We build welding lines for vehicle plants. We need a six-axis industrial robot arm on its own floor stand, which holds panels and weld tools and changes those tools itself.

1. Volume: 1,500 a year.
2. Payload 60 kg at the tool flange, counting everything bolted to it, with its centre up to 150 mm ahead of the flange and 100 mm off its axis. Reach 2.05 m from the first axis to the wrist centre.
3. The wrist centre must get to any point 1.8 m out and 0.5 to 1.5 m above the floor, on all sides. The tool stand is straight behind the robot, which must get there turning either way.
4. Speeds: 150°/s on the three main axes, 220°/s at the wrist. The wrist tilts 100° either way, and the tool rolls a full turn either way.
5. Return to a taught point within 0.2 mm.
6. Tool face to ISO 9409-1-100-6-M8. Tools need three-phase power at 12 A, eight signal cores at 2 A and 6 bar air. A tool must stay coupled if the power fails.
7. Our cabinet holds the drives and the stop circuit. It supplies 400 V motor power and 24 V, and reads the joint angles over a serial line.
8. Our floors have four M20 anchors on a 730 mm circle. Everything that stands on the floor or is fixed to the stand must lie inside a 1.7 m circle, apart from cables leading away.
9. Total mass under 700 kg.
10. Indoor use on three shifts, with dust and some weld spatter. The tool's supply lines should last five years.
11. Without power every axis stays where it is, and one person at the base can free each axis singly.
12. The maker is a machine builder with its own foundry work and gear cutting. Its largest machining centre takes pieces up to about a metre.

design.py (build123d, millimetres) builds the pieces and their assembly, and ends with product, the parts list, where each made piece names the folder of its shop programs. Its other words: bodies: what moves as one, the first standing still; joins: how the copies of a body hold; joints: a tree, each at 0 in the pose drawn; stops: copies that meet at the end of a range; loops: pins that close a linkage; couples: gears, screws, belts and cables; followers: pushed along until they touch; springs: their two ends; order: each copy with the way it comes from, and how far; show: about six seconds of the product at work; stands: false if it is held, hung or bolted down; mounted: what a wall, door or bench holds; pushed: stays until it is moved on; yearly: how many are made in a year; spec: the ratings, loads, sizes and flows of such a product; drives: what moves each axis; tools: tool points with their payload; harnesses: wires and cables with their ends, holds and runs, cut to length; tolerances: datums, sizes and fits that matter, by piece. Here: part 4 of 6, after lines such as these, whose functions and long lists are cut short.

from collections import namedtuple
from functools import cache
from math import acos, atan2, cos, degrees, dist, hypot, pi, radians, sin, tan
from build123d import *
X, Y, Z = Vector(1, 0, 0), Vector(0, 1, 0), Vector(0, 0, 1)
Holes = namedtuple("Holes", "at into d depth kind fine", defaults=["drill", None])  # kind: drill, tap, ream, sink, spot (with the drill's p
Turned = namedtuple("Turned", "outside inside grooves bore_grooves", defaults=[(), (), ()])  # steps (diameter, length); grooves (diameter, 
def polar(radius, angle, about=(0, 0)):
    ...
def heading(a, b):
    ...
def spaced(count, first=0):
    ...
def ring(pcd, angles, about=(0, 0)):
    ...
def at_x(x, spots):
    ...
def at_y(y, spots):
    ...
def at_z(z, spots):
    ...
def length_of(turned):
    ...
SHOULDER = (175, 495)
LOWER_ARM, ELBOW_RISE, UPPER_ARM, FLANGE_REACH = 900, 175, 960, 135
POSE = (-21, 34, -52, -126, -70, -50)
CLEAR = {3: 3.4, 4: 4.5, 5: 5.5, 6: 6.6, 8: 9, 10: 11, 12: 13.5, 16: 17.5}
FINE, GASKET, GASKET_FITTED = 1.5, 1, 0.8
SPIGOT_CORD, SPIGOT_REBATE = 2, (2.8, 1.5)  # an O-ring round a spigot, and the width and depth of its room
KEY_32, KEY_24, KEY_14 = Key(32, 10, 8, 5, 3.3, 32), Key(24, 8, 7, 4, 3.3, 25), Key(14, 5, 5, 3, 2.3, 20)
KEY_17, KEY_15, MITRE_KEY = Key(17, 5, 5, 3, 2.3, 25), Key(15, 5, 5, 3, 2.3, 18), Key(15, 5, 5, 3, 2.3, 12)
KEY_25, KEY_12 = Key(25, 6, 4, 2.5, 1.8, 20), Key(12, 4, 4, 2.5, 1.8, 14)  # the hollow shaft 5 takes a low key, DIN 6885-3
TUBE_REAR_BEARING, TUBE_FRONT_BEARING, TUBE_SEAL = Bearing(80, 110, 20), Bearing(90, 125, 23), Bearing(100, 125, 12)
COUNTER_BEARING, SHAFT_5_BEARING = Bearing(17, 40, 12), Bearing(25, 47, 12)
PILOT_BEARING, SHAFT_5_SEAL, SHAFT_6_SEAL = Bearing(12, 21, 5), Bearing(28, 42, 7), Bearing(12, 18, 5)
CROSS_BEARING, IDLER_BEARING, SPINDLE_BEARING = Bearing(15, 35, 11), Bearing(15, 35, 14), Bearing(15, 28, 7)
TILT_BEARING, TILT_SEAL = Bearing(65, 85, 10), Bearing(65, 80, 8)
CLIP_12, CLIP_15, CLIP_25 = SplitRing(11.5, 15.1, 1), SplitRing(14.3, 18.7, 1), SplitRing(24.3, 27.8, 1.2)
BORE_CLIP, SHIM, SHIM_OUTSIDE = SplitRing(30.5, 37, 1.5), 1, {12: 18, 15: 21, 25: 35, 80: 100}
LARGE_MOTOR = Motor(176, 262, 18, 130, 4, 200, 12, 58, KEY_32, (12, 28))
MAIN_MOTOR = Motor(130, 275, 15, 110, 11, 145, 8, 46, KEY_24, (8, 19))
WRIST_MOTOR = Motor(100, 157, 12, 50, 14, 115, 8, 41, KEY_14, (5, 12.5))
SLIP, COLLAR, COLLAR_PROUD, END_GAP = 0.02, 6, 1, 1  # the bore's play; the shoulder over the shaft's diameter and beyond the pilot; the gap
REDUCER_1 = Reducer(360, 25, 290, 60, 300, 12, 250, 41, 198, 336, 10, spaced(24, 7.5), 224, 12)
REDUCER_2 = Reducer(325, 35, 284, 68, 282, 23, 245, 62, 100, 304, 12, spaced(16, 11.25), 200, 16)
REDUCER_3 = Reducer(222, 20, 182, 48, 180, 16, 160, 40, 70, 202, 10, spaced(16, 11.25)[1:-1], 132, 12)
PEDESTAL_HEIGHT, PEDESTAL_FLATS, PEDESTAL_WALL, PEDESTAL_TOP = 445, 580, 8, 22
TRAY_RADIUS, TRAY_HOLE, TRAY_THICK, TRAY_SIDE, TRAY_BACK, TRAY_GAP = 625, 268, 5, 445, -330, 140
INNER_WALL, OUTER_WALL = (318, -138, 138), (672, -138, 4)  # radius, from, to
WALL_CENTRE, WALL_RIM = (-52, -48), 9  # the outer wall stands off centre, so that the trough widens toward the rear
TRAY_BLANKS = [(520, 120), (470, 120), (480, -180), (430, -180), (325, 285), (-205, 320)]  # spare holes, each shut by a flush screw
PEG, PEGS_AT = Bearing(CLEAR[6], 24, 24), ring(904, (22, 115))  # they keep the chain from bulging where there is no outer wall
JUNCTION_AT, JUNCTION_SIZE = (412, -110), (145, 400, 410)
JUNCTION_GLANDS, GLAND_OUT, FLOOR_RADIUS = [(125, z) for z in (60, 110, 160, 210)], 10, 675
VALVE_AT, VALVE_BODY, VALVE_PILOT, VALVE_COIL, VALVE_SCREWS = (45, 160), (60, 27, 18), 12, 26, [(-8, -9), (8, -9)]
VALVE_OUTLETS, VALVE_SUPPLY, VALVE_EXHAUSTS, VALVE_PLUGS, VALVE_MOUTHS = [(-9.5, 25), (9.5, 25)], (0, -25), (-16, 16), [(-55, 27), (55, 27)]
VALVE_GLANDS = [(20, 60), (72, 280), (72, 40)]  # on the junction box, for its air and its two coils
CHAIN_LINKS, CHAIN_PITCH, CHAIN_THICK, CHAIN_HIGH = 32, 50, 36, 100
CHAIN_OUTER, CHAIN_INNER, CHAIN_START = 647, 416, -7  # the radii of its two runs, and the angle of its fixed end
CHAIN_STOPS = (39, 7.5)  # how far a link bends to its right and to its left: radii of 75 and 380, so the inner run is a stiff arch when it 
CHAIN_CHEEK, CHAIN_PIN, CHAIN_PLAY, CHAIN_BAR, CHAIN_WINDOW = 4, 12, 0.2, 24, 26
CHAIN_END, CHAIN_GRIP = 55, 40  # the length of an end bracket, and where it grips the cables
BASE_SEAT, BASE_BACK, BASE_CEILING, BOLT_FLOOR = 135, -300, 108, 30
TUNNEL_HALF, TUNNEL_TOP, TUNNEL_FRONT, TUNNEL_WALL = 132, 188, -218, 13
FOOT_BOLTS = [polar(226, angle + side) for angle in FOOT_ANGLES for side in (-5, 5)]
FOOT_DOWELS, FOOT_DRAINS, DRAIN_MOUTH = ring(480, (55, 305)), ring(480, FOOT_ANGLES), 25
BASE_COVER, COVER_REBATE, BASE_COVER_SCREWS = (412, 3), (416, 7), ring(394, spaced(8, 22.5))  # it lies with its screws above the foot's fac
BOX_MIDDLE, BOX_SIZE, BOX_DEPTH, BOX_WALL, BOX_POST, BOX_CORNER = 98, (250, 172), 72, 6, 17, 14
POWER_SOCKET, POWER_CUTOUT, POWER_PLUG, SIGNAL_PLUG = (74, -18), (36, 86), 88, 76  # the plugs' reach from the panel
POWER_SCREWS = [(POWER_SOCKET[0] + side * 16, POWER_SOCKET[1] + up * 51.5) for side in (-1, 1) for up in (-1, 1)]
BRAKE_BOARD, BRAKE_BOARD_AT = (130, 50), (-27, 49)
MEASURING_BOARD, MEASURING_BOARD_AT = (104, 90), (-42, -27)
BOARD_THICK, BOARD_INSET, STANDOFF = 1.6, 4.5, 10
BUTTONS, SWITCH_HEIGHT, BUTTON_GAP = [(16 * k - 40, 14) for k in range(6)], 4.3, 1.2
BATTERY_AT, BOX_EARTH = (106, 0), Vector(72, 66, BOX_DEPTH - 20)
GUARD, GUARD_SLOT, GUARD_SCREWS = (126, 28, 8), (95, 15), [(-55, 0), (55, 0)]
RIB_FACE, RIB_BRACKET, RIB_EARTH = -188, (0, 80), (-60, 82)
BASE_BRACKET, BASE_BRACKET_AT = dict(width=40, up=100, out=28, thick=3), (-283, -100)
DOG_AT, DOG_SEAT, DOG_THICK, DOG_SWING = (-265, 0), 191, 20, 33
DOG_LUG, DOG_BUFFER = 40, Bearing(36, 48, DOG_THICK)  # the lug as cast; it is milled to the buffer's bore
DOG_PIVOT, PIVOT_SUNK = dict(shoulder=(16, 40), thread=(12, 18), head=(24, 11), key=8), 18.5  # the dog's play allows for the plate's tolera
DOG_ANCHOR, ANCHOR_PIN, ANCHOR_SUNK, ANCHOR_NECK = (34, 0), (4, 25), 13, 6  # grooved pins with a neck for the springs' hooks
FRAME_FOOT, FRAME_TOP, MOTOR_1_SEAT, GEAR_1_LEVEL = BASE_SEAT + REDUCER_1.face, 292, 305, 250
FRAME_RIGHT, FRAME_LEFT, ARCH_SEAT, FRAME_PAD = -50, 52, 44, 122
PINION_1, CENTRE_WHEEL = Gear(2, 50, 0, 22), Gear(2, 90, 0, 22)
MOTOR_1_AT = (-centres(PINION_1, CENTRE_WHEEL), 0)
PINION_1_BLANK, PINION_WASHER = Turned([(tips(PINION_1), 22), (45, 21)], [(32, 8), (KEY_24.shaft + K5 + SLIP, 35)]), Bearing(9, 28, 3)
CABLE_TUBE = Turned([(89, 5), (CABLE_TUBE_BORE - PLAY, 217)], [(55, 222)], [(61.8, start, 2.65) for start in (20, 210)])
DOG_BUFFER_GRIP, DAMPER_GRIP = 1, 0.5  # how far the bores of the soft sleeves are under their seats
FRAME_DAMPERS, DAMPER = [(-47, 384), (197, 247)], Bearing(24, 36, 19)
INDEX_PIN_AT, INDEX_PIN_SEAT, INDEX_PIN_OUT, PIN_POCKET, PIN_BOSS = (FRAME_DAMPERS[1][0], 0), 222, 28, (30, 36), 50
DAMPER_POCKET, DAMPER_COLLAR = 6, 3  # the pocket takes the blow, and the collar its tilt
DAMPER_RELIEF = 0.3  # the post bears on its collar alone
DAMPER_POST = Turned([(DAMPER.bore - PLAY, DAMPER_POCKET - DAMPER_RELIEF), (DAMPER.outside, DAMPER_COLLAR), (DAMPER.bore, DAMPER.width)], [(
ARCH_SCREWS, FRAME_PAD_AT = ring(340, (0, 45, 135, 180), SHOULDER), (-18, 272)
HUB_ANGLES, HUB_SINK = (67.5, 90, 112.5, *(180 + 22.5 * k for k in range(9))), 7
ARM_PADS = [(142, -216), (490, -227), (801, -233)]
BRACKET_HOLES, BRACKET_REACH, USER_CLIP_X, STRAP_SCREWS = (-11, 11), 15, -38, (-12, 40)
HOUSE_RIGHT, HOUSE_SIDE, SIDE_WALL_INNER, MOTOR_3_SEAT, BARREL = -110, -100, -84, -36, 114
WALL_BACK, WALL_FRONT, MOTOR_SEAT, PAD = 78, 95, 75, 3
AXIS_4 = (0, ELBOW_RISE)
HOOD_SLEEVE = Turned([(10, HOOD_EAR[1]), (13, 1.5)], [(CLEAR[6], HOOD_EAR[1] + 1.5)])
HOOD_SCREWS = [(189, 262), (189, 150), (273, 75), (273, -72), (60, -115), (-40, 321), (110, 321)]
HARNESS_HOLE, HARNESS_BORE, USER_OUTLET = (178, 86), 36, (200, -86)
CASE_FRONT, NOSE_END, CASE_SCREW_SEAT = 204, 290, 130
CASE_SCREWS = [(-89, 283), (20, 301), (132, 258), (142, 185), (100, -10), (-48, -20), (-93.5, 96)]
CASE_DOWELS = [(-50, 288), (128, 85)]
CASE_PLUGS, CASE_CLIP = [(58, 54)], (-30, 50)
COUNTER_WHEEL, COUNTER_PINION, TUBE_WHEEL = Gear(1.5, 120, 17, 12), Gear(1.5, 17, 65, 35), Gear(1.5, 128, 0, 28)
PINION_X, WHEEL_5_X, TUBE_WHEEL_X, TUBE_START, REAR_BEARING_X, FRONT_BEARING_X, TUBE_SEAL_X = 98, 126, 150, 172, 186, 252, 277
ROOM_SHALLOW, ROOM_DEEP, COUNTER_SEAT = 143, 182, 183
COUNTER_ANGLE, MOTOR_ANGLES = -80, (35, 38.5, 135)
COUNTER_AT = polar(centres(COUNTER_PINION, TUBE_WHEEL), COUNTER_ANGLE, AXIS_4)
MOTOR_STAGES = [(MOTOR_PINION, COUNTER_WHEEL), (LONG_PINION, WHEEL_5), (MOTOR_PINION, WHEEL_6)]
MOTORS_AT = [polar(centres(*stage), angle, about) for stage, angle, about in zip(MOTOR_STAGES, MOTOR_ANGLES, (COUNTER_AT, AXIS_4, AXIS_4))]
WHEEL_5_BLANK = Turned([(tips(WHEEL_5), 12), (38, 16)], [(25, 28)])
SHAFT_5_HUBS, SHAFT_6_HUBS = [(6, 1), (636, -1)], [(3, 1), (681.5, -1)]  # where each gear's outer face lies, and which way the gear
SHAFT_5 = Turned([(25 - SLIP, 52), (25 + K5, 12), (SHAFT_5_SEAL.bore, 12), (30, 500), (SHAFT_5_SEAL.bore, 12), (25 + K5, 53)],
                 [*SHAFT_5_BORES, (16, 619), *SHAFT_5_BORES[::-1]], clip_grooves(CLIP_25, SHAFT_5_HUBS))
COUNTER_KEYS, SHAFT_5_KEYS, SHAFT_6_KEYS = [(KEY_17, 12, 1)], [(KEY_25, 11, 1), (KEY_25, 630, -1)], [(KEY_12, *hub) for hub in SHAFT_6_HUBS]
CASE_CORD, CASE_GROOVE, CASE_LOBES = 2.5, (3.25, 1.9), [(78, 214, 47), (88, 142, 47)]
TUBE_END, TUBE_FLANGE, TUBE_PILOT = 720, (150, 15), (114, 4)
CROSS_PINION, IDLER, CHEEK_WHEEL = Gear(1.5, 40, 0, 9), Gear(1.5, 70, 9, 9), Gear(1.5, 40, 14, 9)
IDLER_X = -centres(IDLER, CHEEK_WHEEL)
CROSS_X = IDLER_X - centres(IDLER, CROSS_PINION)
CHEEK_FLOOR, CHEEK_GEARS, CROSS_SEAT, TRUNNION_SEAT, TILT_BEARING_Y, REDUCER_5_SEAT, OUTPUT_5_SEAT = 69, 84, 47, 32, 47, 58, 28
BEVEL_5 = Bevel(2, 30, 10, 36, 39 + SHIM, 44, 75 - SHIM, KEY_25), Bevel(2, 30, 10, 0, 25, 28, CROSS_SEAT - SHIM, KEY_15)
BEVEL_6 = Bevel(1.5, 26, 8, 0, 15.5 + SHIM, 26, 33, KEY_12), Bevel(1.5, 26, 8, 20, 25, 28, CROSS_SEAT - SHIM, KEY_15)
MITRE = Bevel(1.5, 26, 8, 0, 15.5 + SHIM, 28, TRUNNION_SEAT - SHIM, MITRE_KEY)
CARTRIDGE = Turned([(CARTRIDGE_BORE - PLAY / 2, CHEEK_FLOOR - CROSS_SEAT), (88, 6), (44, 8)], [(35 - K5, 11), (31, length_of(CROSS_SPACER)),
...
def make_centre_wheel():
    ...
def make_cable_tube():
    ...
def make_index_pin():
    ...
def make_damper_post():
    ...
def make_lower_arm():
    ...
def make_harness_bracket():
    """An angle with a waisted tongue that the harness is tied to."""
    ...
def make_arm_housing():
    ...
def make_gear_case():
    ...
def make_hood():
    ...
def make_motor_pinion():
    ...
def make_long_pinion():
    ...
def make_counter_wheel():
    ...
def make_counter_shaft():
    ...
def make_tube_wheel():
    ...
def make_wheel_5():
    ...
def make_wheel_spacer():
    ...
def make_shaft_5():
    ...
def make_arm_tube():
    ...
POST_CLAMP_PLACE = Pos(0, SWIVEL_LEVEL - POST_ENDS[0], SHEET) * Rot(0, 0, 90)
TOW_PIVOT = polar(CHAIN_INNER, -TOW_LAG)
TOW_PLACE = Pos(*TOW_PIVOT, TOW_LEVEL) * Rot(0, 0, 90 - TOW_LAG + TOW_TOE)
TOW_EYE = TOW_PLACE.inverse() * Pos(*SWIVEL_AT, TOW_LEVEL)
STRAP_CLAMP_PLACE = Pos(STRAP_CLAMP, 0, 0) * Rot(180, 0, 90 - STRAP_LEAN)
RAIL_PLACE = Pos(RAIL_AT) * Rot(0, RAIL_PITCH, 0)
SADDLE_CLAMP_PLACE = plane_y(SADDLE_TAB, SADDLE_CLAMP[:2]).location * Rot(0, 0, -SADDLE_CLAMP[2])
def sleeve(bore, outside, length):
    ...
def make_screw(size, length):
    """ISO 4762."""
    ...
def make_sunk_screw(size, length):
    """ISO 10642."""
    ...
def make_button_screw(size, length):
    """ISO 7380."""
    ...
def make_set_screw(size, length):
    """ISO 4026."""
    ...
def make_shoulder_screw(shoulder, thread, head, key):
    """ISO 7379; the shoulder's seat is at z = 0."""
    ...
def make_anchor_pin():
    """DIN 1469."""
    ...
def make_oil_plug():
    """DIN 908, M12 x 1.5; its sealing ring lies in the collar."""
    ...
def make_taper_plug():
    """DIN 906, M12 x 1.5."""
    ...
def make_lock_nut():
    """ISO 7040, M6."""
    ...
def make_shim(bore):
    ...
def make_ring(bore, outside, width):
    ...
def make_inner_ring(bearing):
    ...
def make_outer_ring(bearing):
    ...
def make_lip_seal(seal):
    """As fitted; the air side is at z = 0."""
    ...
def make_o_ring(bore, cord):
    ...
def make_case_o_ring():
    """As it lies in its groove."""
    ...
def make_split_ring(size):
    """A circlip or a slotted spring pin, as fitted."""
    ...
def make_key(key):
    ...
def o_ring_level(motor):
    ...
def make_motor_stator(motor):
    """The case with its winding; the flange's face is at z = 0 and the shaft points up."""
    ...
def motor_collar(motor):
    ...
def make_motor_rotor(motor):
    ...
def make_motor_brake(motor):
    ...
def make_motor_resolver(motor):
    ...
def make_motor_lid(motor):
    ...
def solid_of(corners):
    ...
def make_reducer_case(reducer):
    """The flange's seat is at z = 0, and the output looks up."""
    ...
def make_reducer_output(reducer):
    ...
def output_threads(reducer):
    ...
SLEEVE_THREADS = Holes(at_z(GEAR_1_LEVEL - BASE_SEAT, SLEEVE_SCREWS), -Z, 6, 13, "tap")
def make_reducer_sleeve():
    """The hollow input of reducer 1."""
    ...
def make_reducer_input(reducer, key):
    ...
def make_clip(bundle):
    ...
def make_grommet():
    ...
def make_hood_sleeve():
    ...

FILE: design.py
# It closes the base's only opening round the sleeve of the harness, in which the cables can slide
def make_tube_grommet():
    return turned_piece(Turned([(62, 4), (CABLE_TUBE.inside[0][0], 20)], [(MAIN_BUNDLE, 24)]))


POWER_INSERT, LATCH_PINS = (POWER_CUTOUT[0] - 2, POWER_CUTOUT[1] - 2, 6), (at_x(-27, [(-30, 20), (30, 20)]), X, 5, 54)


def make_power_socket():
    """Size 16 B; the panel's face is at z = 0."""
    with BuildPart() as part:
        extrude(oblong(44, 114, 4), 4)
        extrude(oblong(43, 94, 6), 28)
        extrude(plane_z(-10) * oblong(*POWER_INSERT), 56)
        rod(*LATCH_PINS)
        drill(Holes(at_z(0, [(u - POWER_SOCKET[0], v - POWER_SOCKET[1]) for u, v in POWER_SCREWS]), Z, CLEAR[4], 4))
    return part.part


def gland(plane, flats, length):
    """A cable gland's hexagon and cap nut."""
    extrude(plane * outline(ring(flats / cos(radians(30)), spaced(6))), length / 2)
    spin([(0, 0), (0.45 * flats, 0), (0.45 * flats, length, length / 5), (0, length)], plane.z_dir, plane.origin)


def make_power_plug():
    """The hood of the controller's cable, with its latches and gland."""
    with BuildPart() as part:
        loft([plane_z(z) * oblong(width, height, 6) for z, width, height in ((28, 43, 94), (58, 43, 94), (68, 41, 78))], ruled=True)
        gland(plane_z(68), 34, POWER_PLUG - 68)
        with Locations((0, -30, 28), (0, 30, 28)):
            Box(52, 12, 28)
        rod(*LATCH_PINS, Mode.SUBTRACT)
        extrude(oblong(43.4, 94, 6), 28, mode=Mode.SUBTRACT)
        extrude(oblong(*POWER_INSERT), 46, mode=Mode.SUBTRACT)
    return part.part


@cache
def make_round_socket():
    with BuildPart() as part:
        spin(broken(solid_of(stepped([(16, 17), (26, 4), (22, 16)], -17))))
    return part.part


@cache
def make_signal_plug():
    """Coupling nut, shell and gland; the panel's face is at z = 0."""
    with BuildPart() as part:
        extrude(plane_z(5) * outline([(*spot, 3) for spot in ring(38, spaced(12, 15))]), 22)
        spin([(0, 27), (17, 27), (17, 58, 4), (0, 58)])
        gland(plane_z(58), 24, SIGNAL_PLUG - 58)
        rod([Vector()], Z, 22, 20, Mode.SUBTRACT)
    return part.part


@cache
def make_standoff():
    with BuildPart() as part:
        with BuildSketch():
            RegularPolygon(2.75, 6, major_radius=False)
        extrude(amount=STANDOFF)
        rod([Vector()], -Z, 3, 5)
        rod([(0, 0, STANDOFF)], -Z, 3, 7, Mode.SUBTRACT)
    return part.part


@cache
def make_button_cap():
    """A rubber cap whose stem stands clear of its switch by more than the cast panel strays; the panel's face is at z = 0."""
    tip = SWITCH_HEIGHT + BUTTON_GAP - STANDOFF - BOX_WALL
    with BuildPart() as part:
        spin([(0, tip), (2.5, tip), (2.5, -BOX_WALL), (5, -BOX_WALL), (5, 0), (6.5, 0), (6.5, 3, 2), (0, 3)])
    return part.part


def make_battery():
    with BuildPart() as part:
        extrude(oblong(17, 54, 6), 52)
    return part.part


VALVE_PLACE = Plane((VALVE_AT[0], 0, VALVE_AT[1]), -Z, -Y).location
VALVE_THREADS = Holes([(VALVE_PLACE * Pos(*spot)).position for spot in VALVE_SCREWS], Y, 3, 9, "tap")  # closed rivet nuts


def make_junction_box():
    """A steel desk enclosure with a sloping door; the origin is its rear right corner on the floor."""
    depth, width, height = JUNCTION_SIZE
    with BuildPart() as part:
        extrude(Plane.XZ * outline([(0, 0), (depth, 0), (depth, 240, 6), (depth - 75, height, 6), (0, height, 4)]), width, Y)
        extrude(plane_y(2) * outline([(2, 2), (depth - 2, 2), (depth - 2, 239), (depth - 76, height - 2), (2, height - 2)]), width - 4, Y, mode=Mode.SUBTRACT)
        extrude(plane_y(6) * outline([(depth - 1, 8), (depth + 12, 8), (depth + 12, 243, 10), (depth - 58, height - 6), (depth - 71, height - 11), (depth - 1, 239)]), width - 12, Y)
        rod(at_y(width, JUNCTION_GLANDS), Y, 34, 26)
        rod(at_y(0, JUNCTION_GLANDS[1:]), -Y, 28, GLAND_OUT)
        rod(at_y(0, VALVE_GLANDS), -Y, 16, GLAND_OUT)
        rod(VALVE_THREADS.at, Y, 7, 12)
        drill(VALVE_THREADS)
    return part.part


def make_lock_valve():
    """It lies on its side, with an elbow on each port, a silencer on each exhaust and a plug on each coil."""
    length, tall, thick = VALVE_BODY
    with BuildPart() as part:
        extrude(oblong(length, tall, 1), thick)
        extrude(plane_z(1) * oblong(length + 2 * (VALVE_PILOT + VALVE_COIL), VALVE_COIL, 1), thick - 2)
        for spot in VALVE_PLUGS:
            extrude(plane_z(1) * oblong(VALVE_COIL - 2, 30, 1, spot), thick - 2)
        for x, y in (*VALVE_OUTLETS, VALVE_SUPPLY):
            rod([(x, 0, thick / 2)], Y * y / abs(y), 11, abs(y))
        rod(at_z(2, [*VALVE_OUTLETS, VALVE_SUPPLY, *VALVE_PLUGS]), Z, 13, VALVE_MOUTHS - 2)
        rod([(x, -tall / 2, thick / 2) for x in VALVE_EXHAUSTS], -Y, 12, 16)
        drill(Holes(at_z(0, VALVE_SCREWS), Z, CLEAR[3], thick))
    return part.part


def chain_cheeks(x, way, fork, stops=CHAIN_STOPS):
    """The two cheeks at a pivot, which look toward way: outer ones with holes, or inner ones with pins. Their slopes are the stops."""
    half, thick = CHAIN_THICK / 2, CHAIN_CHEEK - CHAIN_PLAY
    right, left = (half * tan(radians(45 - stop / 2)) for stop in stops)
    nose = polar(half / cos(radians(sum(stops) / 2)), (stops[1] - stops[0]) / 2)
    shape = outline([(x + way * u, *rest) for u, *rest in ((-half - 1, -half), (right, -half), (*nose, half), (left, half), (-half - 1, half))])
    for face, inward in ((0, Z), (CHAIN_HIGH, -Z)):
        extrude(plane_z(face + (0 if fork else inward.Z * CHAIN_CHEEK)) * shape, thick, inward)
        rod([(x, 0, face)], inward, CHAIN_PIN + CHAIN_PLAY * fork, CHAIN_CHEEK, Mode.SUBTRACT if fork else Mode.ADD)


def make_chain_link():
    """Its pivots are at x = 0 and x = CHAIN_PITCH; two separators between its crossbars keep the cables at half height."""
    inside = CHAIN_HIGH - 4 * CHAIN_CHEEK
    with BuildPart() as part:
        with Locations((CHAIN_PITCH / 2, 0, CHAIN_HIGH / 2)):
            Box(CHAIN_PITCH - CHAIN_THICK - 2 * CHAIN_PLAY, CHAIN_THICK, CHAIN_HIGH)
            Box(CHAIN_BAR, CHAIN_THICK, inside)
            with Locations(*((0, 0, side * (inside - CHAIN_WINDOW) / 2) for side in (-1, 0, 1))):
                Box(CHAIN_BAR, CHAIN_WINDOW, CHAIN_WINDOW, mode=Mode.SUBTRACT)
        chain_cheeks(0, -1, False)
        chain_cheeks(CHAIN_PITCH, 1, True)
    return part.part


def make_chain_end(threads, fork):
    """A mounting bracket with the cables' strain relief; the end link pivots on it, at x = 0."""
    start = CHAIN_THICK / 2 + CHAIN_PLAY
    with BuildPart() as part:
        with BuildSketch(plane_x(start, (0, CHAIN_HIGH / 2))):
            Rectangle(CHAIN_THICK, CHAIN_HIGH)
            RectangleRounded(CHAIN_WINDOW, CHAIN_WINDOW, 10, mode=Mode.SUBTRACT)
        extrude(amount=CHAIN_END - start)
        chain_cheeks(0, -1, fork, CHAIN_STOPS[::-1] if fork else CHAIN_STOPS)
        drill(threads)
    return part.part


def make_tool_changer():
    """The robot's half, with its locking spigot and balls, two guide pins, the lock sensors' block and the fittings on the two sides of its piston."""
    diameter, height = CHANGER
    with BuildPart() as part:
        spin([(0, 0), (diameter / 2, 0, 2), (diameter / 2, height, 4), (28, height), (28, height + 16, 5), (14, height + 16), (14, height + 6), (0, height + 6)])
        with Locations((-diameter / 2, 0, 0), (diameter / 2, 0, 0)):
            Box(diameter - 2 * CHANGER_FLAT, diameter, 3 * height, mode=Mode.SUBTRACT)
        boss(at_z(height + 18, [(0, -46), (0, 46)]), -Z, 10, 18)
        with Locations(*at_z(height + 7, ring(52, spaced(6, 30)))):
            Sphere(4)
        extrude(plane_y(-diameter / 2 - 12) * oblong(44, 22, 4, (0, height / 2)), 20, Y)
        for port in PISTON_PORTS:
            gland(Plane(Vector(port) - Y * 20, X, Y), 13, 20)
        seat(Vector(), Z, *TOOL_RECESS)
        seat(*at_z(0, ADAPTER_DOWEL), Z, 8, 10)
        drill(Holes(at_z(0, CHANGER_SCREWS), Z, CLEAR[8], height), Holes(at_z(height, CHANGER_SCREWS), -Z, 15, 12))
    return part.part


def module_body(end):
    """A housing with cut corners on one flat of the changer, with the wells of its two screws; returns the middle of its face."""
    side, half = end / abs(end), MODULE_WIDTH / 2
    corners = [(side * CHANGER_FLAT, half, 2), (end - side * 16, half, 4), (end, half - 16, 4)]
    body = extrude(plane_z(MODULE_FOOT) * outline(corners + [(x, -y, r) for x, y, r in corners[::-1]]), CHANGER[1] - MODULE_FOOT, Z)
    chamfer(body.edges().filter_by(Plane.XY), 1)
    rod(at_z(CHANGER[1], [(side * (CHANGER_FLAT + 10), y) for y in (10 - half, half - 10)]), -Z, 10, 5, Mode.SUBTRACT)
    return (side * CHANGER_FLAT + end) / 2, 0


def module_elbow(port, diameter):
    """A round socket on a square flange, with a fluted coupling nut, and the elbow in which its cable leaves."""
    x, y, z = port
    flange, reach, radius = plane_x(MODULE_ENDS[0], (0, z)), MODULE_ENDS[0] - x + diameter / 2, diameter / 2
    extrude(flange * oblong(30, 30, 4), -3)
    spin([(0, 0), (radius + 1, 0), (radius + 1, reach + 1, 8), (0, reach + 1)], -X, flange.origin)
    extrude(flange.offset(-reach / 8) * outline([(*spot, 2) for spot in ring(diameter + 8, spaced(12))]), -reach / 5)
    rod([(x, 0, z)], Y, diameter - 4, y)


def make_contact_module():
    """The signals pass through a ring of spring pins; a lid on either side shuts their terminals in."""
    with BuildPart() as part:
        middle = module_body(MODULE_ENDS[0])
        rod(at_z(CHANGER[1], [middle]), Z, 36, 2)
        rod(at_z(CHANGER[1], ring(22, spaced(8), middle)), Z, 3, 6)
        for side in (-1, 1):
            lid = Plane((middle[0] + 8, side * MODULE_WIDTH / 2, SIGNAL_PORT[2]), X, Y * side)
            extrude(lid * oblong(42, 30, 4), 2, Y * side)
            rod([lid.from_local_coords(spot) for spot in board_spots((42, 30))], Y * side, 5.5, 4)
        module_elbow(SIGNAL_PORT, 22)
    return part.part


def make_power_module():
    """It sits on the contact module's back, under a screwed lid."""
    length, width, height = POWER_MODULE
    middle, back = (MODULE_ENDS[0] + length / 2, 0), MODULE_FOOT - height
    with BuildPart() as part:
        extrude(plane_z(back) * oblong(length, width, 6, middle), height, Z)
        extrude(plane_z(back) * oblong(length - 4, width - 4, 4, middle), 2, -Z)
        rod(at_z(back, board_spots((length - 6, width - 6), middle)), -Z, 7, 4.5)
        module_elbow(POWER_PORT, 24)
    return part.part


def make_air_module():
    """Four sealed ports in its face; one is fed, and the others are plugged at its end."""
    with BuildPart() as part:
        ports = at_z(CHANGER[1] + 2, ring(28, spaced(4, 45), module_body(MODULE_ENDS[1])))
        rod(ports, -Z, 12, 2)
        rod(ports, -Z, 6, 12, Mode.SUBTRACT)
        gland(Plane((AIR_PORT[0], MODULE_WIDTH / 2, AIR_PORT[2]), X, Y), 15, AIR_PORT[1] - MODULE_WIDTH / 2)
        for spot in ring(20, spaced(3, 90), (0, AIR_PORT[2] - 2)):
            gland(plane_x(MODULE_ENDS[1], spot), 13, 16)
    return part.part


# ---- Where the links and their parts stand

PEDESTAL = Rot(0, 0, 180)
BASE = PEDESTAL * Pos(0, 0, PEDESTAL_HEIGHT)
FRAME = BASE * Rot(0, 0, POSE[0])
ARM = FRAME * Pos(SHOULDER[0], 0, SHOULDER[1]) * Rot(0, POSE[1], 0)
HOUSE = ARM * Pos(0, 0, LOWER_ARM) * Rot(0, POSE[2], 0)
TUBE = HOUSE * Pos(0, *AXIS_4) * Rot(POSE[3], 0, 0)
WRIST = TUBE * Pos(UPPER_ARM, 0, 0)
TILT = WRIST * Rot(0, POSE[4], 0)
TOOL = TILT * Rot(POSE[5], 0, 0) * plane_x(FLANGE_REACH).location
RAIL = HOUSE * RAIL_PLACE
RAIL_TOP = RAIL * Pos(0, 0, RAIL_SECTION[1])
BOX = BASE * Plane((BASE_BACK - GASKET_FITTED, 0, BOX_MIDDLE), -Y, -X).location
ADAPTER = TOOL * Rot(0, 0, ADAPTER_TURN)
CHANGER_AT = ADAPTER * Pos(0, 0, ADAPTER_THICK)
JUNCTION = PEDESTAL * Pos(*JUNCTION_AT)
OVER = Rot(180, 0, 0)


def forward(x, about=(0, 0), angle=0):
    return plane_x(x, about).location * Rot(0, 0, angle)


def outward(y, about=(0, 0), angle=0):
    """On a line across the robot at y, looking away from its middle plane."""
    return Plane((about[0], y, about[1]), X, Y if y > 0 else -Y).location * Rot(0, 0, angle)


def meshed(gear, mate, mate_angle, way):
    """How a gear is turned whose mate is turned by mate_angle, and sees it toward way."""
    return way + 180 + (180 + (way - mate_angle) * mate.teeth) / gear.teeth


def heads(place, holes, grip=0):
    """Where the screws of these holes bear, with grip between head and mouth."""
    return [place * Plane(point - holes.into * grip, z_dir=-holes.into).location for point in holes.at]


def chain_arcs(angle, swing):
    """Outer run, bend and inner run as (centre, radius, from, sweep), with axis 1 at that angle and the tow bar swung out so far.

    While the bar lies on its stop, swing is negative: the angle that the inner run spans."""
    inner, out = max(-swing, 0), angle - TOW_LAG + swing
    swivel = polar(hypot(*SWIVEL_AT), heading((0, 0), SWIVEL_AT) + angle - inner)
    end = polar(dist(SWIVEL_AT, TOW_PIVOT), heading(SWIVEL_AT, TOW_PIVOT) + angle + swing, swivel)
    off = dist(WALL_CENTRE, end)
    radius = (CHAIN_OUTER ** 2 - off ** 2) / (CHAIN_OUTER + off * cos(radians(out - heading(WALL_CENTRE, end)))) / 2
    centre = polar(radius, out, end)
    leaves = heading(WALL_CENTRE, centre)
    return [(WALL_CENTRE, CHAIN_OUTER, CHAIN_START, leaves - CHAIN_START), (centre, radius, leaves, out - 180 - leaves), ((0, 0), CHAIN_INNER, out, inner)][:2 + (inner > 0)]


def on_arcs(arcs, along):
    for (centre, radius, start, sweep), sense in zip(arcs, (-1, -1, 1)):
        spot, along = polar(radius, start + sense * degrees(along / radius), centre), along - sense * radians(sweep) * radius
        if along < 0:
            break
    return spot


@cache
def chain_lie(angle):
    """The chain's pivots and the tow bar's swing, with axis 1 at that angle: the bend rolls on until the chain ends at the bar."""
    along = CHAIN_LINKS * CHAIN_PITCH
    for _ in range(3):
        low, high = -angle - 180, min(90 - angle, TOW_SWING)
        while high - low > 0.0001:
            swing = (low + high) / 2
            arcs = chain_arcs(angle, swing)
            longer = sum(sense * radians(sweep) * radius for (_, radius, _, sweep), sense in zip(arcs, (-1, -1, 1))) > along
            low, high = (swing, high) if longer else (low, swing)
        along, pivots = 0, [on_arcs(arcs, 0)]
        while len(pivots) <= CHAIN_LINKS:
            for _ in range(4):
                along += CHAIN_PITCH - dist(on_arcs(arcs, along), pivots[-1])
            pivots.append(on_arcs(arcs, along))
    return pivots, max(swing, 0)


def chain_links(angle):
    """The first pivot and the heading of each link."""
    pivots = chain_lie(angle)[0]
    return [(a, heading(a, b)) for a, b in zip(pivots, pivots[1:])]


def chain_bends(angle):
    """How far the chain is bent at each pivot, from the fixed end on; last comes the tow bar's swing."""
    swing = chain_lie(angle)[1]
    headings = [CHAIN_START - 90 + TOW_TOE, *(way for _, way in chain_links(angle)), angle + swing + 90 - TOW_LAG + TOW_TOE]
    return [*((b - a + 180) % 360 - 180 for a, b in zip(headings, headings[1:])), swing]


def keyed(place, key, end, way):
    return place * key_place(key, end, way).location


REDUCERS = [BASE * Pos(0, 0, BASE_SEAT), FRAME * outward(FRAME_RIGHT, SHOULDER), HOUSE * outward(HOUSE_RIGHT)]
OUTPUTS = [FRAME * Pos(0, 0, BASE_SEAT), ARM * outward(FRAME_RIGHT), ARM * outward(HOUSE_RIGHT, (0, LOWER_ARM))]
COUNTER_TURN = meshed(COUNTER_PINION, TUBE_WHEEL, POSE[3], COUNTER_ANGLE)
MAIN_MOTORS = [FRAME * Plane((*MOTOR_1_AT, MOTOR_1_SEAT), Y, -Z).location, HOUSE * Plane((0, MOTOR_3_SEAT, 0), -X, -Y).location]
MAIN_ROTORS = [FRAME * Pos(*MOTOR_1_AT, MOTOR_1_SEAT) * Rot(0, 0, meshed(PINION_1, CENTRE_WHEEL, 0, 180)) * OVER, MAIN_MOTORS[1]]
MOTOR_2 = FRAME * Plane(*at_y(FRAME_LEFT, [SHOULDER]), -X, -Y).location
WRIST_MOTORS = [HOUSE * forward(MOTOR_SEAT, about) for about in MOTORS_AT]
SIDES = (1, -1)  # the left cheek drives axis 5, the right one axis 6
WHEEL_TURNS = (0, meshed(MITRE, MITRE, 0, 180) - POSE[4])
IDLER_TURNS = [meshed(IDLER, CHEEK_WHEEL, angle, 180) for angle in WHEEL_TURNS]
CROSS_TURNS = [meshed(CROSS_PINION, IDLER, angle, 180) for angle in IDLER_TURNS]
SHAFT_TURNS = [POSE[3] + toward - meshed(*pair, angle, 180) for pair, angle, toward in zip((BEVEL_5, BEVEL_6), CROSS_TURNS, (0, 180))]
WRIST_ROTORS = [place * Rot(0, 0, meshed(pinion, wheel, angle, way)) for place, (pinion, wheel), angle, way in
                zip(WRIST_MOTORS, MOTOR_STAGES, (COUNTER_TURN, *SHAFT_TURNS), MOTOR_ANGLES)]
COUNTER = HOUSE * forward(WALL_FRONT - COUNTER_BEARING.width, COUNTER_AT, COUNTER_TURN)
SHAFTS = HOUSE * forward(0, AXIS_4)
SHAFT_5_AT, SHAFT_6_AT = (HOUSE * forward(x, AXIS_4, angle) for x, angle in zip((WHEEL_5_X - SHAFT_5_HUBS[0][0], PINION_X), SHAFT_TURNS))
BEVEL_PINIONS = [HOUSE * forward(UPPER_ARM + CROSS_X, AXIS_4, angle) * OVER for angle in SHAFT_TURNS]
CARTRIDGES = [WRIST * outward(side * CROSS_SEAT, (CROSS_X, 0)) for side in SIDES]
BEVEL_WHEELS = [place * Pos(0, 0, -CROSS_SEAT) * Rot(0, 0, angle) for place, angle in zip(CARTRIDGES, CROSS_TURNS)]
CROSS_SHAFTS = [place * Pos(0, 0, CHEEK_GEARS + CROSS_PINION.width) * OVER for place in BEVEL_WHEELS]
END_WASHERS = [*(place * Pos(0, 0, BEVEL_5[1].front) * OVER for place in BEVEL_WHEELS), *(place * Pos(0, 0, WRIST_MOTOR.shaft + END_GAP) for place in WRIST_ROTORS)]
PINION_WASHER_AT = MAIN_ROTORS[0] * Pos(0, 0, MAIN_MOTOR.shaft + END_GAP)
IDLER_PINS = [WRIST * outward(side * (CHEEK_FLOOR - IDLER_PIN.outside[0][1]), (IDLER_X, 0)) for side in SIDES]
IDLERS = [WRIST * outward(side * (CHEEK_GEARS - IDLER.start), (IDLER_X, 0), angle) for side, angle in zip(SIDES, IDLER_TURNS)]
CHEEK_WHEELS = [WRIST * outward(side * (CHEEK_GEARS - CHEEK_WHEEL.start), angle=angle) for side, angle in zip(SIDES, WHEEL_TURNS)]
REDUCER_5_AT, OUTPUT_5_AT, TRUNNION_AT = WRIST * outward(REDUCER_5_SEAT), TILT * outward(REDUCER_5_SEAT), TILT * outward(-TRUNNION_SEAT)
SPINDLE_AT, GEARBOX_6_AT = WRIST * outward(-SPINDLE_START, angle=WHEEL_TURNS[1]), TILT * forward(TILT_FACE)
MITRES = [SPINDLE_AT * Pos(0, 0, -SPINDLE_START), TILT * forward(0)]
DAMPER_POSTS = [spot for place, holes in ((FRAME, FRAME_HOLES), (HOUSE, HOUSE_HOLES), (HOUSE, CASE_HOLES)) for spot in heads(place, holes["dampers"], DAMPER_RELIEF)]
OIL_PLUGS = [*heads(FRAME, FRAME_HOLES["plugs"]), *heads(HOUSE, CASE_HOLES["plugs"]), *heads(WRIST, WRIST_HOLES["filler"]), *heads(WRIST, WRIST_HOLES["drain"])]
TAPER_PLUGS = [heads(place, holes[name], -sunk)[0] for place, holes, name, sunk in (
    (FRAME, FRAME_HOLES, "filler", 1), (FRAME, FRAME_HOLES, "drain", 1), (FRAME, FRAME_HOLES, "sump", 5), (HOUSE, HOUSE_HOLES, "filler", 1), (HOUSE, HOUSE_HOLES, "drain", 1),
    (HOUSE, CASE_HOLES, "filler", 2), (HOUSE, CASE_HOLES, "drain", 2), (TILT, TILT_HOLES, "plug", 1))]
DOG = BASE * Pos(*DOG_AT, DOG_SEAT)
DOG_SPRINGS = [DOG * Plane((*DOG_ANCHOR, DOG_THICK + ANCHOR_NECK), Z, pull).location * Pos(0, 0, ANCHOR_PIN[0] / 2) for pull in DOG_PULLS]
BASE_COVER_AT = BASE * Pos(0, 0, COVER_REBATE[1] - GASKET_FITTED - BASE_COVER[1])
VALVE = JUNCTION * VALVE_PLACE
BASE_BRACKET_PLACE = BASE * Pos(*BASE_BRACKET_AT, TUNNEL_TOP) * Rot(0, 0, 90)
ARCH = FRAME * plane_y(ARCH_SEAT + SHEET, SHOULDER).location
TOOL_FLANGE_AT = TOOL * Pos(0, 0, -length_of(TOOL_FLANGE))
BOARDS = [BOX * Pos(*about, BOX_DEPTH - BOX_WALL - STANDOFF) * Rot(0, 180, 0) for about in (BRAKE_BOARD_AT, MEASURING_BOARD_AT)]
POST = FRAME * Plane((POST_X, POST_Y, POST_ENDS[0]), Y, X).location
TOW_BAR = FRAME * TOW_PLACE
SWIVEL = TOW_BAR * TOW_EYE
STRAP = ARM * outward(ARM_PADS[1][1], (0, ARM_PADS[1][0]))
BLOCKS = [RAIL_TOP * Pos(x, 0, 0) * Rot(0, 0, angle) for x, angle in zip(BLOCKS_X, (0, 180))]
CARRIAGE_AT = RAIL_TOP * Pos(CARRIAGE_X, 0, 0)
GUIDE = BLOCKS[0] * Pos(0, 0, BLOCK[2])
CHAIN = [BASE * Pos(*pivot, TRAY_THICK) * Rot(0, 0, angle) for pivot, angle in chain_links(POSE[0])]
CHAIN_ENDS = [BASE * FIXED_END, TOW_BAR * Pos(0, 0, TRAY_THICK - TOW_LEVEL)]
CLAMP_PLATE_AT = ADAPTER * Plane((ADAPTER_END, 0, ADAPTER_THICK / 2 + CLAMP_FORWARD), -Y, X).location
CLAMPS = [POST * POST_CLAMP_PLACE, STRAP * STRAP_CLAMP_PLACE, RAIL * SADDLE_CLAMP_PLACE,
          CARRIAGE_AT * Pos(CARRIAGE_CLAMP, 0, CARRIAGE[2] + 2), CLAMP_PLATE_AT * Pos(0, 0, SHEET)]
BRACKETS = [FRAME * Plane((FRAME_PAD_AT[0], FRAME_PAD, FRAME_PAD_AT[1]), -X, Y).location, FRAME * outward(-FRAME_PAD, FRAME_PAD_AT),
            ARM * outward(ARM_PADS[0][1], (0, ARM_PADS[0][0]), 180), ARM * outward(ARM_PADS[2][1], (0, ARM_PADS[2][0])),
            BASE * forward(RIB_FACE, RIB_BRACKET) * OVER]
EARTHS = [BASE * forward(RIB_FACE, RIB_EARTH) * OVER, BOX * Pos(BOX_EARTH) * OVER]  # both seats are left bare of paint
CASE_CLIP_AT = HOUSE * forward(CASE_FRONT, CASE_CLIP, 180)
USER_CLIPS = [ARM * outward(y - SHEET * (z == ARM_PADS[1][0]), (USER_CLIP_X, z), 90) for z, y in ARM_PADS]
BEARINGS = {
    "Tube rear bearing": (TUBE_REAR_BEARING, [SHAFTS * Pos(0, 0, REAR_BEARING_X)]),
    "Tube front bearing": (TUBE_FRONT_BEARING, [SHAFTS * Pos(0, 0, FRONT_BEARING_X)]),
    "Counter bearing": (COUNTER_BEARING, [COUNTER, HOUSE * forward(COUNTER_SEAT, COUNTER_AT)]),
    "Shaft 5 bearing": (SHAFT_5_BEARING, [SHAFTS * Pos(0, 0, x) for x in (TUBE_START, TUBE_END - SHAFT_5_BEARING.width)]),
    "Pilot bearing": (PILOT_BEARING, [SHAFT_5_AT * Pos(0, 0, z) for z in (0, length_of(SHAFT_5) - SHAFT_5.inside[-1][1])]),
    "Cross bearing": (CROSS_BEARING, [place * Pos(0, 0, z) for place in CARTRIDGES for z in (0, length_of(CARTRIDGE) - CROSS_BEARING.width)]),
    "Idler bearing": (IDLER_BEARING, [place * Pos(0, 0, IDLER_PIN_HUBS[0][0] - IDLER_BEARING.width) for place in IDLER_PINS]),
    "Tilt bearing": (TILT_BEARING, [WRIST * outward(-TILT_BEARING_Y)]),
    "Spindle bearing": (SPINDLE_BEARING, [TRUNNION_AT * Pos(0, 0, z) for z in (0, length_of(TRUNNION) - SPINDLE_BEARING.width)])}


def placed(places, shape):
    return [place * shape for place in places]


def rings(name, make):
    return placed(BEARINGS[name][1], make(BEARINGS[name][0]))

def motor_seals(places, motor):
    return [place * Pos(0, 0, o_ring_level(motor)) * make_o_ring(motor.pilot - 2.5, 1.5) for place in places]


def spigot_seal(place, spigot):
    return place * Pos(0, 0, SPIGOT_REBATE[1] / 2) * make_o_ring(spigot, SPIGOT_CORD)


def inner_seals(place, start, end, bearing, seal):
    """A lip seal behind the bearing at either end of a bore, with its lip toward the oil."""
    depth = bearing.width + 1 + seal.width
    return placed([place * Pos(0, 0, start + depth) * OVER, place * Pos(0, 0, end - depth)], make_lip_seal(seal))


def shim_places(bevel):
    return bevel.back, bevel.front - SHIM


def circlips(shafts, circlip, faces):
    return [place * Pos(0, 0, z - circlip.thick * (way > 0)) * make_split_ring(circlip) for place in shafts for z, way in faces]


if __name__ == "__main__":
    assembly = Compound(children=[
        BASE * make_pedestal_top(),  # Pedestal top-1
        *placed([PEDESTAL * Rot(0, 0, angle) for angle in (135, 315)], make_pedestal_shell()),  # Pedestal shell
        *placed([Rot(0, 0, angle) * Pos(PEDESTAL_FLATS / 2, 0, 0) for angle in spaced(4)], make_pedestal_foot()),  # Pedestal foot
        *placed([BASE * place for place in LUG_PLACES], make_tray_lug()),  # Tray lug
        BASE * make_tray(),  # Tray-1
        BASE * Pos(0, 0, TRAY_THICK) * Rot(0, 0, INNER_WALL[1]) * make_inner_wall(),  # Inner wall-1
        BASE * Pos(*WALL_CENTRE, TRAY_THICK) * Rot(0, 0, OUTER_WALL[1]) * make_outer_wall(),  # Outer wall-1
        *placed(heads(BASE, TRAY_SUNK), make_sunk_screw(6, 12)),  # Tray screw
        *placed(heads(BASE, TRAY_SPARE), make_sunk_screw(6, 16)),  # Blanking screw
        *placed([BASE * Pos(*spot, TRAY_THICK) for spot in PEGS_AT], make_ring(*PEG)),  # Guide peg
        *placed([BASE * Pos(*spot, TRAY_THICK + PEG.width) for spot in PEGS_AT], make_screw(6, 40)),  # Peg screw
        *placed([BASE * Pos(*spot) * OVER for spot in (*TRAY_BLANKS, *PEGS_AT)], make_lock_nut()),  # Tray nut
        JUNCTION * make_junction_box(),  # Junction box-1
        VALVE * make_lock_valve(),  # Lock valve-1
        *placed(heads(JUNCTION, VALVE_THREADS, VALVE_BODY[2]), make_screw(3, 25)),  # Valve screw
        *placed([BASE * Pos(*spot, -14) for spot in FOOT_DOWELS], make_ring(0, 12, 24)),  # Foot dowel
        BASE * make_base(),  # Base-1
        *placed([BASE * Pos(*spot, BOLT_FLOOR) for spot in FOOT_BOLTS], sleeve(17, 30, 3)),  # Foot washer
        *placed([BASE * Pos(*spot, BOLT_FLOOR + 3) for spot in FOOT_BOLTS], make_screw(16, 55)),  # Foot screw
        DOG * make_stop_dog(),  # Stop dog-1
        DOG * Pos(0, 0, -PIVOT_SUNK) * make_shoulder_screw(**DOG_PIVOT),  # Dog pivot-1
        *placed([BASE * Pos(*spot, DOG_SEAT) for spot in dog_lugs()], make_ring(DOG_BUFFER.bore - DOG_BUFFER_GRIP, *DOG_BUFFER[1:])),  # Dog buffer
        *placed([*heads(BASE, BASE_HOLES["anchors"], -ANCHOR_SUNK), *heads(DOG, DOG_HOLES["anchor"], -ANCHOR_SUNK)], make_anchor_pin()),  # Anchor pin
        *placed(DOG_SPRINGS, make_dog_spring()),  # Dog spring
        BASE_COVER_AT * make_base_cover(),  # Base cover-1
        BASE_COVER_AT * Pos(0, 0, BASE_COVER[1]) * make_base_gasket(),  # Base gasket-1
        *placed(heads(BASE, BASE_HOLES["cover"], BASE_COVER[1] + GASKET_FITTED), make_button_screw(5, 12)),  # Base cover screw
        BASE_BRACKET_PLACE * make_base_bracket(),  # Base bracket-1
        *placed([BASE_BRACKET_PLACE * Pos(x, 0, BASE_BRACKET["thick"]) for x in BRACKET_HOLES], make_screw(6, 10)),  # Base screw
        *placed(EARTHS, sleeve(6.4, 11, 1)),  # Earth washer
        *placed([place * Pos(0, 0, 2) for place in EARTHS], make_screw(6, 12)),  # Earth screw
        BOX * Pos(0, 0, -GASKET_FITTED) * make_box_gasket(),  # Box gasket-1
        BOX * make_connector_box(),  # Connector box-1
        *placed(heads(BASE, BASE_HOLES["box"], BOX_HOLES["shanks"].depth + GASKET_FITTED), make_screw(6, 30)),  # Box screw
        BOX * Pos(*POWER_SOCKET, BOX_DEPTH) * make_power_socket(),  # Power socket-1
        *placed(heads(BOX, BOX_HOLES["power"], 4), make_screw(4, 10)),  # Socket screw
        BOX * Pos(*POWER_SOCKET, BOX_DEPTH) * make_power_plug(),  # Power plug-1
        *placed(heads(BOX, BOX_HOLES["sockets"]), make_round_socket()),  # Signal socket
        *placed(heads(BOX, BOX_HOLES["sockets"]), make_signal_plug()),  # Signal plug
        *placed(heads(HOUSE, HOUSE_HOLES["outlet"]), make_round_socket()),  # Round socket
        *placed([BOX * Pos(*spot, BOX_DEPTH - BOX_WALL) * OVER for spot in BOARD_SPOTS], make_standoff()),  # Standoff
        *placed(heads(BOX, BOX_HOLES["buttons"]), make_button_cap()),  # Button cap
        BOX * Pos(*GUARD_AT, BOX_DEPTH) * make_button_guard(),  # Button guard-1
        *placed(heads(BOX, BOX_HOLES["guard"], GUARD[2]), make_screw(4, 16)),  # Guard screw
        BOARDS[0] * make_brake_board(),  # Brake board-1
        BOARDS[1] * make_measuring_board(),  # Measuring board-1
        *placed([BOX * Pos(*spot, BOX_DEPTH - BOX_WALL - STANDOFF - BOARD_THICK) * OVER for spot in BOARD_SPOTS], make_screw(3, 6)),  # Board screw
        BOX * Pos(*BATTERY_AT, BOX_DEPTH - BOX_WALL) * OVER * make_battery(),  # Battery-1
        REDUCERS[0] * make_reducer_case(REDUCER_1),  # Reducer 1 case-1
        OUTPUTS[0] * make_reducer_output(REDUCER_1),  # Reducer 1 output-1
        OUTPUTS[0] * make_reducer_sleeve(),  # Reducer 1 input-1
        REDUCERS[0] * Pos(0, 0, -10) * make_o_ring(REDUCER_1.body - 5, 3),  # Reducer 1 O-ring-1
        *placed(heads(BASE, BASE_HOLES["reducer"], REDUCER_1.flange_t), make_screw(10, 45)),  # Reducer 1 screw
        FRAME * Pos(0, 0, GEAR_1_LEVEL) * make_centre_wheel(),  # Centre wheel-1
        *placed(heads(OUTPUTS[0], SLEEVE_THREADS, 10), make_screw(6, 20)),  # Centre wheel screw
        spigot_seal(FRAME * Pos(0, 0, FRAME_FOOT), REDUCER_1.pilot),  # Frame O-ring-1
        FRAME * make_frame(),  # Frame-1
        *placed(heads(FRAME, FRAME_HOLES["foot"], REDUCER_1.face + REDUCER_1.body_length), make_screw(12, 120)),  # Frame screw
        OUTPUTS[0] * Pos(0, 0, -REDUCER_1.body_length - 5) * make_cable_tube(),  # Cable tube-1
        *(OUTPUTS[0] * Pos(0, 0, start + width / 2 - REDUCER_1.body_length - 5) * make_o_ring(bore, 2) for bore, start, width in CABLE_TUBE.grooves),  # Cable tube O-ring
        *placed(heads(OUTPUTS[0], output_threads(REDUCER_1), 5), make_screw(5, 12)),  # Cable tube screw
        FRAME * Pos(0, 0, FRAME_TOP + 4) * OVER * make_tube_grommet(),  # Tube grommet-1
        FRAME * Pos(*INDEX_PIN_AT, INDEX_PIN_SEAT + PIN_POCKET[1]) * OVER * make_index_pin(),  # Index pin-1
        *placed(heads(FRAME, FRAME_HOLES["pin"]), make_set_screw(8, 12)),  # Index pin screw
        *placed(MAIN_MOTORS, make_motor_stator(MAIN_MOTOR)),  # Main motor stator
        *placed(MAIN_ROTORS, make_motor_rotor(MAIN_MOTOR)),  # Main motor rotor
        *placed(MAIN_MOTORS, make_motor_brake(MAIN_MOTOR)),  # Main motor brake
        *placed(MAIN_MOTORS, make_motor_resolver(MAIN_MOTOR)),  # Main motor resolver
        *placed(MAIN_MOTORS, make_motor_lid(MAIN_MOTOR)),  # Main motor lid
        *motor_seals(MAIN_MOTORS, MAIN_MOTOR),  # Main motor O-ring
        *placed([keyed(place, KEY_24, MAIN_MOTOR.shaft, -1) for place in MAIN_ROTORS], make_key(KEY_24)),  # Main motor key
        *placed([place * Pos(*spot, -MAIN_MOTOR.flange) * OVER for place in MAIN_MOTORS for spot in motor_spots(MAIN_MOTOR)], make_screw(8, 30)),  # Main motor screw
        MAIN_ROTORS[0] * Pos(0, 0, motor_collar(MAIN_MOTOR) + length_of(PINION_1_BLANK)) * OVER * make_pinion_1(),  # Pinion 1-1
        PINION_WASHER_AT * sleeve(*PINION_WASHER),  # Pinion washer-1
        PINION_WASHER_AT * Pos(0, 0, PINION_WASHER.width) * make_screw(8, 20),  # Pinion screw-1
        MOTOR_2 * make_motor_stator(LARGE_MOTOR),  # Large motor stator-1
        MOTOR_2 * make_motor_rotor(LARGE_MOTOR),  # Large motor rotor-1
        MOTOR_2 * make_motor_brake(LARGE_MOTOR),  # Large motor brake-1
        MOTOR_2 * make_motor_resolver(LARGE_MOTOR),  # Large motor resolver-1
        MOTOR_2 * make_motor_lid(LARGE_MOTOR),  # Large motor lid-1
        *motor_seals([MOTOR_2], LARGE_MOTOR),  # Large motor O-ring
        keyed(MOTOR_2, KEY_32, LARGE_MOTOR.shaft, -1) * make_key(KEY_32),  # Large motor key-1
        *placed(heads(FRAME, FRAME_HOLES["motor_2"], LARGE_MOTOR.flange), make_screw(12, 35)),  # Large motor screw
        REDUCERS[1] * make_reducer_case(REDUCER_2),  # Reducer 2 case-1
        OUTPUTS[1] * make_reducer_output(REDUCER_2),  # Reducer 2 output-1
        REDUCERS[1] * Rot(0, 0, 180) * make_reducer_input(REDUCER_2, KEY_32),  # Reducer 2 input-1
        REDUCERS[1] * Pos(0, 0, -10) * make_o_ring(REDUCER_2.body - 5, 3),  # Reducer 2 O-ring-1
        *placed(heads(FRAME, FRAME_HOLES["reducer"], REDUCER_2.flange_t), make_screw(12, 55)),  # Reducer 2 screw
        *placed(DAMPER_POSTS, make_damper_post()),  # Damper post
        *placed([place * Pos(0, 0, DAMPER_POCKET - DAMPER_RELIEF + DAMPER_COLLAR) for place in DAMPER_POSTS], make_ring(DAMPER.bore - DAMPER_GRIP, *DAMPER[1:])),  # Damper
        *placed([place * Pos(0, 0, DAMPER_POST.inside[0][1]) for place in DAMPER_POSTS], make_screw(10, 30)),  # Damper screw
        *placed(OIL_PLUGS, make_oil_plug()),  # Oil plug
        *placed(TAPER_PLUGS, make_taper_plug()),  # Taper plug
        ARM * make_lower_arm(),  # Lower arm-1
        *placed(heads(ARM, ARM_HOLES["shoulder_seats"], -HUB_SINK), make_screw(16, 50)),  # Shoulder screw
        *placed(heads(ARM, ARM_HOLES["elbow_seats"], -HUB_SINK), make_screw(12, 45)),  # Elbow screw
        *placed(BRACKETS, make_harness_bracket()),  # Harness bracket
        *placed([place * Pos(x, 0, 3) for place in BRACKETS for x in BRACKET_HOLES], make_screw(6, 12)),  # Bracket screw
        *placed(USER_CLIPS, make_clip(USER_CABLE)),  # Cable clip
        *placed([place * Pos(0, 0, 2) for place in (USER_CLIPS[0], USER_CLIPS[2], CASE_CLIP_AT)], make_screw(6, 12)),  # Clip screw
        REDUCERS[2] * make_reducer_case(REDUCER_3),  # Reducer 3 case-1
        OUTPUTS[2] * make_reducer_output(REDUCER_3),  # Reducer 3 output-1
        REDUCERS[2] * Rot(0, 0, 180) * make_reducer_input(REDUCER_3, KEY_24),  # Reducer 3 input-1
        REDUCERS[2] * Pos(0, 0, -10) * make_o_ring(REDUCER_3.body - 5, 3),  # Reducer 3 O-ring-1
        *placed(heads(HOUSE, HOUSE_HOLES["reducer"], REDUCER_3.flange_t), make_screw(10, 40)),  # Reducer 3 screw
        HOUSE * make_arm_housing(),  # Arm housing-1
        HOUSE * forward(WALL_BACK, HARNESS_HOLE) * make_grommet(),  # Grommet-1
        HOUSE * make_hood(),  # Hood-1
        *placed([HOUSE * forward(WALL_BACK, spot) * OVER for spot in HOOD_SCREWS], make_hood_sleeve()),  # Hood sleeve
        *placed([HOUSE * forward(WALL_BACK - length_of(HOOD_SLEEVE), spot) * OVER for spot in HOOD_SCREWS], make_screw(6, 16)),  # Hood screw
        *placed(WRIST_MOTORS, make_motor_stator(WRIST_MOTOR)),  # Wrist motor stator
        *placed(WRIST_ROTORS, make_motor_rotor(WRIST_MOTOR)),  # Wrist motor rotor
        *placed(WRIST_MOTORS, make_motor_brake(WRIST_MOTOR)),  # Wrist motor brake
        *placed(WRIST_MOTORS, make_motor_resolver(WRIST_MOTOR)),  # Wrist motor resolver
        *placed(WRIST_MOTORS, make_motor_lid(WRIST_MOTOR)),  # Wrist motor lid
        *motor_seals(WRIST_MOTORS, WRIST_MOTOR),  # Wrist motor O-ring
        *placed([keyed(place, KEY_14, WRIST_MOTOR.shaft, -1) for place in WRIST_ROTORS], make_key(KEY_14)),  # Wrist motor key
        *placed([HOUSE * forward(MOTOR_SEAT - WRIST_MOTOR.flange, spot) * OVER for spot in WRIST_MOTOR_SPOTS], make_screw(8, 25)),  # Wrist motor screw
        WRIST_ROTORS[1] * Pos(0, 0, motor_collar(WRIST_MOTOR)) * make_long_pinion(),  # Long pinion-1
        *placed([place * Pos(0, 0, motor_collar(WRIST_MOTOR)) for place in WRIST_ROTORS[::2]], make_motor_pinion()),  # Motor pinion
        HOUSE * make_gear_case(),  # Gear case-1
        HOUSE * forward(WALL_FRONT + CASE_GROOVE[1] / 2) * make_case_o_ring(),  # Case O-ring-1
        *placed([HOUSE * forward(WALL_FRONT - 12, spot) for spot in CASE_DOWELS], make_ring(0, 8, 24)),  # Case dowel
        *placed([HOUSE * forward(CASE_SCREW_SEAT, spot) for spot in CASE_SCREWS], make_screw(8, 50)),  # Case screw
        CASE_CLIP_AT * make_clip(ARM_BUNDLE),  # Case clip-1
        COUNTER * make_counter_shaft(),  # Counter shaft-1
        COUNTER * Pos(0, 0, COUNTER_BEARING.width) * make_counter_wheel(),  # Counter wheel-1
        keyed(COUNTER, *COUNTER_KEYS[0]) * make_key(KEY_17),  # Counter key-1
        *rings("Counter bearing", make_inner_ring),  # Counter bearing inner
        *rings("Counter bearing", make_outer_ring),  # Counter bearing outer
        TUBE * forward(0) * make_arm_tube(),  # Arm tube-1
        *rings("Tube rear bearing", make_inner_ring),  # Tube rear bearing inner
        *rings("Tube rear bearing", make_outer_ring),  # Tube rear bearing outer
        *rings("Tube front bearing", make_inner_ring),  # Tube front bearing inner
        *rings("Tube front bearing", make_outer_ring),  # Tube front bearing outer
        SHAFTS * Pos(0, 0, TUBE_SEAL_X + TUBE_SEAL.width) * OVER * make_lip_seal(TUBE_SEAL),  # Tube seal-1
        TUBE * forward(REAR_BEARING_X - SHIM) * make_shim(TUBE_REAR_BEARING.bore),  # Preload shim-1
        TUBE * forward(TUBE_WHEEL_X) * make_tube_wheel(),  # Tube wheel-1
        *placed(heads(TUBE * forward(0), TUBE_HOLES["wheel"], 12), make_screw(8, 25)),  # Tube wheel screw
        SHAFT_5_AT * make_shaft_5(),  # Shaft 5-1
        SHAFT_5_AT * Pos(0, 0, SHAFT_5_HUBS[0][0]) * make_wheel_5(),  # Wheel 5-1
        SHAFTS * Pos(0, 0, WHEEL_5_X + length_of(WHEEL_5_BLANK)) * make_wheel_spacer(),  # Wheel spacer-1
        *placed([BEVEL_PINIONS[0] * Pos(0, 0, z) for z in shim_places(BEVEL_5[0])], make_shim(SHAFT_5_BEARING.bore)),  # Shaft 5 shim
        *circlips([SHAFT_5_AT], CLIP_25, SHAFT_5_HUBS),  # Shaft 5 circlip
        *placed([keyed(SHAFT_5_AT, *keyway) for keyway in SHAFT_5_KEYS], make_key(KEY_25)),  # Shaft key
